**Kick-off: bipolar plate for a small fuel cell stack**

A stack builder needs a bipolar plate, complete with its seals, for a liquid-cooled PEM fuel cell. It sits between two cells, feeds hydrogen to one and air to the other, carries heat away and passes the current on. They build about 4,000 stacks a year with 50 plates each, so we need 200,000 plates. It is a mid-priced product: cost matters, but a leak costs more.

**Fixed by the stack**
- Membrane assembly: a 0.05 mm film between two diffusion layers, each 0.4 mm thick when clamped at 1.4 MPa. The air-side layer is 42 x 53 mm. The hydrogen-side layer, the film's border and the end plates' ports will be cut to suit our plate.
- Two insulated 3 mm pins, diagonally opposite, each 56.7 mm lengthwise and 10.9 mm crosswise from the stack's centre.
- Tie rods that give at most 10 kN.

**Targets**
- Fits an enclosure of 135 x 75 mm. Fifty cells take no more than 160 mm between end plates.
- At most 55 g a plate.
- 25 A at 0.7 V a cell. Contact resistance at most 10 milliohm cm2 at 1.4 MPa.
- 14 W of heat a cell. With 50 ml of water and glycol a minute through each plate, no coolant passage warms by more than 8 K.
- Hydrogen, air and coolant at 2 bar and 80 °C, tested at 3 bar, with no leak between them or outward.
- Neighbouring plates differ by up to 1 V. Their bare conducting edges stay at least 1 mm apart.
- Stacks are piled by hand. A plate must not go in upside down, and one plate must be replaceable when a stack is opened.

**Maker**
A press shop that also moulds rubber. Its presses do not trim strip thinner than 0.35 mm to size, and there is no labour for fitting small loose pieces.

**Design reasoning**

**What one plate has to do**

Fifty cells in 160 mm leave 3.2 mm a cell. The clamped membrane assembly takes 0.85 mm, so the plate has 2.35 mm for three separate fluids.

The current is 25 A over 42 x 53 mm, or 1.1 A/cm2. Air needs about 2.4 times the volume of hydrogen, even with no excess: half as many moles of oxygen, at 21% of air. The air side therefore gets the larger ports, more feeds and deeper channels.

The worst mechanical case is the 3 bar test, which pushes the plate's own walls apart while the stack squeezes its seals.

**Three fluids in two millimetres**

A solid graphite composite plate would need 0.6 mm channels for hydrogen, 0.7 mm for air and about 0.55 mm for coolant. That leaves 0.5 mm for two walls, which is too thin for a brittle material at 3 bar.

Two embossed steel halves, set back to back, do better. The hollow behind each rib is the coolant passage, so coolant and gas share the same depth. The plate is 2.0 mm over its ribs, and the cell pitch is 2.85 mm.

The steel is 316L, which forms and welds well, 0.35 mm thick because the presses trim nothing thinner. With 0.5 mm strip and bends of the same proportion, the flat on a 1.1 mm rib crest would shrink from 0.41 mm to about 0.1 mm, and the diffusion layer needs that flat.

There are 20 ribs on each side at a pitch of 2.6 mm. The halves touch on flat lands 0.39 mm wide between the ribs: 19 x 0.39 x 40 mm is about 300 mm2, so 25 A gives 0.08 A/mm2. The metal's own resistance matters little. Its surface matters more, so the steel gets a conductive carbon coat.

**A flat frame under the upper seal**

Two halves alone would make a rim 0.70 mm thick. For the same 0.25 mm of squeeze, the upper bead would be 1.25 mm high and closed by only 20%, and over the feeds it would rest on a single sheet. A third flat piece of the same strip makes the rim 1.05 mm thick, brings the bead down to 0.9 mm and walls the hydrogen field, so that less gas slips past the outer ribs.

**Getting fluids past the seals**

Each fluid must cross a sealed web 3.6 mm wide between its port and the field. Open notches in the frame would be simple, but the bead would have no support over them. Instead, tunnels are pressed into the lower half, and the upper seal runs over unbroken flat metal.

Each tunnel is 1.4 mm wide at its crest and 0.55 mm high inside, with about 0.8 mm2 of passage. Each end has two for hydrogen, three for air and three for coolant. Hydrogen rises into its field through 0.8 x 2.2 mm slots in the upper half. Air drops through similar slots in the lower half. Coolant stays between the halves.

**Spreading the flow**

Hydrogen and air use opposite diagonals and run against each other. At each end of the hydrogen field, 58 dimples spread the gas and support the membrane assembly. On the air side, 39 studs at each end reach the film beyond the diffusion layer. Air enters its channels from an open cross gutter.

Coolant enters a plenum behind the dimples. Left alone it would favour the middle ribs, so a 23 mm baffle turns it outward. The plenum overlaps the ends of the upper ribs by 1.1 mm and feeds their hollows.

**A squeeze set by the ribs**

Loose gaskets would mean two floppy rings for each plate, laid by hand. Seals moulded onto the plate arrive in place and are exchanged with it. Liquid silicone of 60 Shore A fills thin sections and suits 80 °C.

Both beads are 2.2 mm wide and follow one track, so they press on each other through the film and do not bend the plate. The ribs land on the diffusion layers and stop the squeeze:
- Upper bead: 0.25 of 0.9 mm, 28%.
- Lower seal: 0.30 of 1.4 mm, 21%. Over a tunnel only 0.9 mm of rubber is left, so 33%.

The flats are 1.7 mm above and 1.9 mm below. Holes of 3.2 mm on 3 mm pins let neighbouring plates shift by 0.2 mm, which still leaves 1.6 mm of overlap.

The lower seal also has a 1 mm layer that covers the rim to within 0.4 mm of every edge and insulates it.

**What the processes ask for**

At 200,000 a year, progressive dies pay. The frame is stamped flat. The halves are embossed cold in two hits, then trimmed and pierced. The rib profile stretches the strip by about 19% on the hydrogen side and 24% on the air side, so walls slope at 30 degrees, inside bends are 0.3 mm and pressed walls are drawn thinned to 0.3 mm. On the air side 0.35 / 1.24 gives only 0.28 mm on average, so the tool gap and wall stress must be worked out again for that.

Laser seams 0.3 mm wide need flat lands that touch. The silicone moulds need bare metal to close on: 0.7 mm beside the upper bead and 0.4 mm round the lower layer.

Nothing is bought in but strip, silicone, primer and coating. The pins and membrane assemblies belong to the stack.

**Order of assembly**

1. Lay the frame face down on two pins, add the hydrogen half, and weld round the field and every port.
2. Add the air half. Weld the perimeter, a loop round each gas port with its slots, and stitches in the channel floors and along the baffles.
3. Leak test between clamping platens, then coat.
4. Prime, mould the upper seal, then the lower one.
5. Trim the gates, post-cure, gauge the beads and test again.

**Check against the brief**

- Enclosure: met, 120 x 64 mm in 135 x 75 mm.
- Fifty cells: met, 50 x 2.85 = 143 mm of 160 mm.
- Mass: met, about 45 g of 55 g.
- Clamp force: to be tested. The beads need about 3 MPa x 1,120 mm2 = 3.4 kN and the ribbed field 1.4 MPa x 47 x 53 mm = 3.5 kN. The 3 bar test adds about 1.6 kN, 8.5 kN in all.
- Current: to be tested on coated plates, for cell voltage and contact resistance. Averaged over the lands, the steel itself sees only about 0.08 A/mm2; the weld stitches see more.
- Coolant: to be tested. The mean rise is 14 W / (0.83 ml/s x 3.6 J/ml K) = 4.7 K. If the slowest rib gets 0.8 of the mean flow, as estimated, it sees about 6 K.
- Pressure and leaks: to be tested. Clamped at 3 bar, the steel should see about 130 MPa, 0.6 of yield, before the thinner air-side walls are allowed for.
- Bare edges: met, 1.8 mm at the rim and 1.3 mm at the tunnel mouths, against 1 mm.
- Upside down: met. A flipped plate's holes miss the pins. A half turn in its own plane changes nothing.
- Replacement: met, each plate carries its own seals.
- Cost: not costed. Dies, welding, coating and moulding must be priced before release.

These weak spots stay open:
- Without clamping, the baffle tips could reach about 300 MPa at test pressure, so the plate is only ever pressurised between platens or in its stack. The stack builder has yet to agree to this.
- A height error of 0.1 mm moves the squeeze by about 4 points (0.1 / 2.3 mm), so bead height is gauged.
- The edge channels take more than their share of gas, by an estimated quarter on the air side and a third on the hydrogen side. The gaps beside the outer ribs must shrink, or the loss of cell voltage be worked out.
- A 0.3 mm seam on a 0.39 mm land leaves little room for error, 0.045 mm a side, hence welding on pins. These must fit the holes more closely than the stack's, whose 0.1 mm of play a side is too much.
- The air-side diffusion layer has only 0.1 mm of room at each of its 42 mm sides. We must ask the buyer how exactly it sits on the film, and move the rubber wall out if need be, with wider outer ribs so that the gaps beside them do not grow.

design.py (build123d, millimetres) builds the pieces and their assembly, and ends with product, the parts list, where each made piece names the folder of its shop programs. Its other words: bodies: what moves as one, the first standing still; joins: how the copies of a body hold; order: each copy with the way it comes from, and how far; part_of: the larger machine; carries: the load of its use; yearly: how many are made in a year; spec: the ratings, loads, sizes and flows of such a product; tools: tool points with their payload.

FILE: design.py
"""Bipolar plate of a PEM fuel cell: two embossed foils and a flat frame, laser welded, with a silicone seal moulded onto each face."""
from functools import cache
from math import copysign, cos, radians, tan

from build123d import *


# Every piece has its origin in the middle of the plane where the two halves meet.
# Plan sizes are those of the +x end; the other end is the same, turned half a turn.
SHEET = 0.35
FRAME_T = SHEET  # two foils and the frame make the solid edge
TAB_X, END_X, SIDE_Y = 60, 56.6, 32
CORNER_X, CORNER_Y, TAB_Y, STEP_Y, OUTLINE_R = 53.6, 29.1, 26.6, 2.5, 2.5
HOLE_D, HOLE_AT = 3.2, (56.7, 10.9)  # clear of the stack's insulating pins, which have the size of ISO 8734 3 m6

# Flow field and ports, with webs of one width between them
FIELD_X, FIELD_Y, PORT_X, WEB, PORT_R = 36.6, 26.8, 50.8, 3.6, 2.4
NOSE_Y, NOSE_W, SLANT = 2.6, 20, 30  # the field's end wall, and the angle of its two flanks
COOLANT_Y0, COOLANT_Y1 = -4.8, 10.3
FUEL, AIR = 1, -1  # the side of the coolant port on which each gas port lies

# Embossed relief, sized at its crests. Rim and floors are held and stay SHEET thick; what is pressed out thins to WALL.
DEPTH, WALL = 0.6, 0.3  # the crests stand a little above the frame
DRAFT, BEND_R, RIB_R = 30, WALL, 0.45  # walls slope, bends have this inside radius, rib ends are rounded
RIBS, PITCH, RIB_L, RIB_W = 20, 2.6, 46.6, 1.1
DIMPLE_D, DIMPLE_X, DIMPLE_STEP = 1.1, 25.6, 3
DIMPLE_ROWS = [(-9, 9), (-7, 9), (-5, 7), (-3, 5)]  # first and last dimple of each row, in pitches

# A row of tunnels in the cathode half leads from each port under the seals
TUNNEL_W, TUNNEL_L, TUNNEL_R = 1.4, 6.5, 0.6
COOLANT_TUNNELS, COOLANT_PITCH, COOLANT_X = 3, 3.6, 35.4
GAS_TUNNELS, GAS_PITCH, FEED_Y = {FUEL: 2, AIR: 3}, 6, {FUEL: 19, AIR: -16.4}
# Each gas tunnel ends at a slot between two outer dimples: hydrogen goes up into its field, air down
SLOT_W, SLOT_L, SLOT_IN = 0.8, 2.2, 0.2
# A plenum behind the dimples opens into the ends of the hollow anode ribs and leaves a flat land to weld on
PLENUM_X, PLENUM_Y, PLENUM_H, PLENUM_LAND, PLENUM_NOSE_W = 22.2, 25.4, 0.5, 2.3, 13
BAFFLE_X, BAFFLE_L, BAFFLE_W = 30, 23, 1.4  # turns the coolant toward the outer ribs
AIR_RIB_L, AIR_RIB_W, AIR_DEPTH = 40, 1, 0.7  # the air channels end short of the plenums, in an open cross gutter
# Studs on the plenums prop the membrane's border: staggered rows half a dimple step apart, places in pitches
STUD_D, STUD_X = 0.9, 24.6
STUD_ROWS = [range(-8, 9, 2), range(-7, 10, 2), range(-6, 9, 2), (-5, 7), (-4, 6), range(-3, 6, 2), range(-2, 5, 2)]

# The stack's membrane assembly is flat: a film of 0.05 between two diffusion layers, each pressed to DIFFUSION.
# The hydrogen side's layer fills the seal's window; the air side's covers the air ribs only, 42 x 53
DIFFUSION = 0.4
# Seals, 60 Shore A. With the ribs landed, both beads meet the film in its own plane, at about 3 MPa:
# the anode seal is squeezed by 28%, the cathode seal by 21% (33% over a tunnel).
LEDGE, BEAD_H, BEAD_CHAMFER = 0.7, 0.9, 0.25  # the bead is a little lower than the metal edge is thick
LAYER, SHUT_OFF = 1, 0.4  # the layer ends short of every cut edge, where the mould closes on the foil
LOWER_BEAD_H, LOWER_CHAMFER = 0.4, 0.15  # in line with the upper bead
AIR_WALL_Y = 26.6  # the layer comes close to the outer ribs, so that no air slips past them

SLAB = (150, 94, 12)  # block on which each face of a half is shaped
SHIFT = WALL * tan(radians(45 - DRAFT / 2))  # how far a crest's edge moves from the outside of the foil to its inside
SEAM_Z = LOWER_BEAD_H + LAYER + SHEET


def turned(points):
    return [(-x, -y) for x, y in points]


def both_ends(points):
    return points + turned(points)


def flank(side, y, out=0):
    """The point at y on a slanted flank of the field, or on the line that runs `out` beyond it."""
    along = side * (y - NOSE_Y) - NOSE_W / 2
    return FIELD_X - along * tan(radians(SLANT)) + out / cos(radians(SLANT)), y


def feeds(at, angle, count, pitch):
    """The inner ends of a row of tunnels at both ends of the plate, each with x pointing at its port."""
    return [end * Location(at, angle) * step for end in PolarLocations(0, 2) for step in GridLocations(0, pitch, 1, count)]


def gas_feeds(side):
    row = feeds(flank(side, FEED_Y[side]), side * SLANT, GAS_TUNNELS[side], GAS_PITCH)
    return [place * Pos(-SLOT_IN, 0) for place in row]


def gas_port(side, y):
    return [flank(side, y, WEB), (PORT_X, y), (PORT_X, side * FIELD_Y), flank(side, side * FIELD_Y, WEB)][::side]


def plenum_side(side):
    nose, edge = NOSE_Y + side * PLENUM_NOSE_W / 2, side * PLENUM_Y
    return [flank(side, nose, -PLENUM_LAND), flank(side, edge, -PLENUM_LAND), (PLENUM_X, edge)][::side]


def dimples():
    return both_ends([(DIMPLE_X + row * DIMPLE_STEP, n * PITCH)
                      for row, (first, last) in enumerate(DIMPLE_ROWS) for n in range(first, last + 1)])


def studs():
    return both_ends([(STUD_X + row * DIMPLE_STEP / 2, n * PITCH) for row, places in enumerate(STUD_ROWS) for n in places])


OUTLINE = both_ends([(CORNER_X, -SIDE_Y), (END_X, -CORNER_Y), (END_X, -STEP_Y), (TAB_X, STEP_Y), (TAB_X, TAB_Y), (CORNER_X, SIDE_Y)])
FIELD = both_ends([flank(AIR, -FIELD_Y), (FIELD_X, NOSE_Y - NOSE_W / 2), (FIELD_X, NOSE_Y + NOSE_W / 2), flank(FUEL, FIELD_Y)])
COOLANT_PORT = [(FIELD_X + WEB, COOLANT_Y0), (PORT_X, COOLANT_Y0), (PORT_X, COOLANT_Y1), (FIELD_X + WEB, COOLANT_Y1)]
PORTS = [gas_port(FUEL, COOLANT_Y1 + WEB), COOLANT_PORT, gas_port(AIR, COOLANT_Y0 - WEB)]
PORTS += [turned(port) for port in PORTS]
HOLES = both_ends([HOLE_AT])
PLENUM = plenum_side(AIR) + plenum_side(FUEL)
RIB_PLACES = list(GridLocations(0, PITCH, 1, RIBS))
FEEDS = {"hydrogen": gas_feeds(FUEL), "air": gas_feeds(AIR),
         "water": feeds((COOLANT_X, NOSE_Y), 0, COOLANT_TUNNELS, COOLANT_PITCH)}


def rounded(points, radius=PORT_R, grow=0):
    """A polygon with round corners, grown all round."""
    with BuildSketch() as plan:
        Polygon(*points, align=None)
        fillet(plan.vertices(), radius)
        if grow:
            offset(amount=grow)
    return plan.sketch


def plate_plan(inset=0):
    """The outline, with six ports and two locating holes; every edge is set back by `inset`."""
    with BuildSketch() as plan:
        add(rounded(OUTLINE, OUTLINE_R, -inset))
        add([rounded(port, grow=inset) for port in PORTS], mode=Mode.SUBTRACT)
        with Locations(HOLES):
            Circle(HOLE_D / 2 + inset, mode=Mode.SUBTRACT)
    return plan.sketch


def track_plan():
    """The seal track: one network round the field and every port."""
    reach = WEB - LEDGE
    with BuildSketch() as plan:
        RectangleRounded(2 * (PORT_X + reach), 2 * (FIELD_Y + reach), PORT_R + reach)
        add([rounded(window, grow=LEDGE) for window in [FIELD, *PORTS]], mode=Mode.SUBTRACT)
    return plan.sketch


def passage_plan():
    """Both plenums with their baffles, and all tunnels."""
    with BuildSketch() as plan:
        with PolarLocations(0, 2):
            Polygon(*PLENUM, align=None)
            with Locations((BAFFLE_X, NOSE_Y)):
                SlotOverall(BAFFLE_L, BAFFLE_W, rotation=90, mode=Mode.SUBTRACT)
        with Locations(*FEEDS.values()):
            Rectangle(TUNNEL_L, TUNNEL_W, align=(Align.MIN, Align.CENTER))
        fillet(plan.vertices() - plan.edges().filter_by(GeomType.CIRCLE).vertices(), TUNNEL_R)
    return plan.sketch


def level(height, inside):
    """How far from the seam a half's outer face (inside = 0) or welded face (1) lies where it is pressed out by `height`."""
    return SHEET + height - inside * (WALL if height else SHEET)


def boss(plan, root, crest, inside):
    """One face of an emboss, from the level `root` to its plan at `crest`."""
    top = Plane.XY.offset(crest)
    with BuildPart() as raised:
        with BuildSketch(top):
            add(plan)
            if inside:
                offset(amount=-SHIFT)
        extrude(amount=root - crest)
        draft(raised.faces().filter_by(Plane.XY, reverse=True), top, copysign(DRAFT, crest))
        fillet(raised.edges().group_by(lambda edge: abs(edge.center().Z))[-1], BEND_R if inside else BEND_R + WALL)
    return raised.part


def emboss(form, plan, places, root, crest, inside):
    """Add bosses to a form and round their feet."""
    bosses = [boss(face, root, crest, inside) for face in plan.faces()]
    with Locations(places):
        add(bosses)
    fillet(form.edges(Select.LAST).group_by(lambda edge: abs(edge.center().Z))[0], BEND_R + WALL if inside else BEND_R)


@cache
def anode_form(inside):
    """All that lies below one face of the anode half."""
    floor, crest = level(0, inside), level(DEPTH, inside)
    rib, dimple = RectangleRounded(RIB_L, RIB_W, RIB_R), Circle(DIMPLE_D / 2)
    with BuildPart() as form:
        with Locations((0, 0, floor)):
            Box(*SLAB, align=(Align.CENTER, Align.CENTER, Align.MAX))
        emboss(form, rib, RIB_PLACES, floor, crest, inside)
        emboss(form, dimple, dimples(), floor, crest, inside)
    return form.part


@cache
def passage_form(inside):
    """All that lies above one face of the cathode half, with only its plenums and tunnels"""
    floor, plenum = -level(0, inside), -level(PLENUM_H, inside)
    with BuildPart() as form:
        with Locations((0, 0, floor)):
            Box(*SLAB, align=(Align.CENTER, Align.CENTER, Align.MIN))
        emboss(form, passage_plan(), [(0, 0)], floor, plenum, inside)
    return form.part


@cache
def cathode_form(inside):
    """The same with its ribs and studs"""
    floor, plenum, crest, film = (-level(height, inside) for height in (0, PLENUM_H, AIR_DEPTH, AIR_DEPTH + DIFFUSION))
    rib, stud = RectangleRounded(AIR_RIB_L, AIR_RIB_W, RIB_R), Circle(STUD_D / 2)
    with BuildPart() as form:
        add(passage_form(inside))
        emboss(form, rib, RIB_PLACES, floor, crest, inside)  # back to back with the anode's; the coolant runs inside
        emboss(form, stud, studs(), plenum, film, inside)  # they reach the film, beside the diffusion layer
    return form.part


def pierced_plan(slots):
    with BuildSketch() as plan:
        add(plate_plan())
        with Locations(slots):
            SlotOverall(SLOT_L, SLOT_W, rotation=90, mode=Mode.SUBTRACT)
    return plan.sketch


def half_plate(form, slots):
    """The foil between the two faces of a form, trimmed and pierced."""
    outer, welded = form(inside=0), form(inside=1)
    with BuildPart() as half:
        extrude(pierced_plan(slots), amount=SLAB[2] / 2, both=True)
        add(outer, mode=Mode.INTERSECT)
        add(welded, mode=Mode.SUBTRACT)
    return half.part


def make_anode_half():
    return half_plate(anode_form, FEEDS["hydrogen"])


def make_cathode_half():
    return half_plate(cathode_form, FEEDS["air"])


def make_frame():
    """It walls the hydrogen field, stiffens the foils' rim and carries the anode seal over the tunnels."""
    with BuildPart() as frame:
        with BuildSketch(Plane.XY.offset(SHEET)):
            add(plate_plan())
            add(rounded(FIELD), mode=Mode.SUBTRACT)
        extrude(amount=FRAME_T)
    return frame.part


def make_anode_seal():
    with BuildPart() as seal:
        with BuildSketch(Plane.XY.offset(SHEET + FRAME_T)):  # on the flat frame, with no groove
            add(track_plan())
        extrude(amount=BEAD_H)
        chamfer(seal.edges().group_by(Axis.Z)[-1], BEAD_CHAMFER)
    return seal.part


def make_cathode_seal():
    with BuildSketch() as window:
        add(rounded(FIELD, grow=LEDGE))
        Rectangle(2 * PORT_X, 2 * AIR_WALL_Y, mode=Mode.INTERSECT)
    with BuildPart() as seal:
        with BuildSketch(Plane.XY.offset(-SHEET - LAYER)):  # bead
            add(track_plan())
        extrude(amount=-LOWER_BEAD_H)
        chamfer(seal.edges().group_by(Axis.Z)[0], LOWER_CHAMFER)
        with BuildSketch(Plane.XY.offset(-SHEET)):  # layer that insulates the rim
            add(plate_plan(SHUT_OFF))
            add(window.sketch, mode=Mode.SUBTRACT)
        extrude(amount=-LAYER)
        add(passage_form(inside=0), mode=Mode.SUBTRACT)  # the rubber closes round the tunnels
    return seal.part


def flow(medium, inlet_end):
    """A circuit, from a tunnel at one end of the plate to its twin at the other."""
    x, y, _ = (FEEDS[medium][0] * Pos(WEB - LEDGE, 0)).position * inlet_end
    z = SEAM_Z - PLENUM_H / 2
    return {"of": medium, "bar": 2, "in": [x, y, z], "out": [-x, -y, z]}


if __name__ == "__main__":
    assembly = Compound(children=[
        Location((0, 0, SEAM_Z)) * make_cathode_half(),  # Cathode half-1
        Location((0, 0, SEAM_Z)) * make_anode_half(),  # Anode half-1
        Location((0, 0, SEAM_Z)) * make_frame(),  # Frame-1
        Location((0, 0, SEAM_Z)) * make_anode_seal(),  # Anode seal-1
        Location((0, 0, SEAM_Z)) * make_cathode_seal(),  # Cathode seal-1
    ])

STEEL = {"material": "stainless steel 316L", "finish": "stainless steel"}
SILICONE = {"material": "silicone LSR", "finish": "#4a82c0 rubber"}
product = {
    "name": "Fuel cell bipolar plate with moulded seals",
    "yearly": 200000,
    "part_of": "PEM fuel cell stack",
    "pieces": {
        "Anode half": {"folder": "anode_half", **STEEL},
        "Cathode half": {"folder": "cathode_half", **STEEL},
        "Frame": {"folder": "frame", **STEEL},
        "Anode seal": {"folder": "anode_seal", **SILICONE},
        "Cathode seal": {"folder": "cathode_seal", **SILICONE},
    },
    "bodies": {"plate": ["Cathode half-1", "Anode half-1", "Frame-1", "Anode seal-1", "Cathode seal-1"]},
    "joins": [
        # Laser lap seams, 0.3 wide, all flat and laid from below. The first run round the field and every port
        ["Anode half-1", "Frame-1", "weld"],
        # The second run round the rim, inside the locating holes, and round each gas port with its slots. Stitches in
        # every channel floor and along the baffles carry the current and tie the halves against the coolant
        ["Anode half-1", "Cathode half-1", "weld"],
        ["Anode seal-1", "Frame-1", "overmould"],
        ["Cathode seal-1", "Cathode half-1", "overmould"],
    ],
    "order": [
        {"put": ["Frame-1"]},
        {"put": ["Anode half-1"], "from": [0, 0, -1], "travel": 10},
        {"put": ["Cathode half-1"], "from": [0, 0, -1], "travel": 10},
        # Each seal is moulded in place; its way in is that of its mould
        {"put": ["Anode seal-1"], "from": [0, 0, 1], "travel": 10},
        {"put": ["Cathode seal-1"], "from": [0, 0, -1], "travel": 10},
    ],
    "carries": [{"on": ["Anode seal-1"], "newtons": 3500}, {"on": ["Anode half-1"], "newtons": 3500}],
    "spec": {
        "size": [2 * TAB_X, 2 * SIDE_Y, SEAM_Z + SHEET + FRAME_T + BEAD_H], "grams": 45,
        "volts": 0.7, "amps": 25, "ka": 0.06, "watts": 17.5, "watts_lost": 14, "cooling": "water",  # what one cell gives
        "flows": [flow("hydrogen", -1), flow("air", 1), flow("water", 1)],  # the coolant is water and glycol
        "loads": [{"in": "Cathode half-1", "bar": 3}],  # test pressure
        "mates": [*[["Frame-1", "locating pin 3", [x, y, SEAM_Z + SHEET + FRAME_T], [0, 0, 1]] for x, y in HOLES],
                  ["Anode seal-1", "membrane border"], ["Cathode seal-1", "membrane border"]],
        "swap": {"pull": [0, 0, 1], "grip": "Frame-1", "live": False, "tools": True},
    },
}
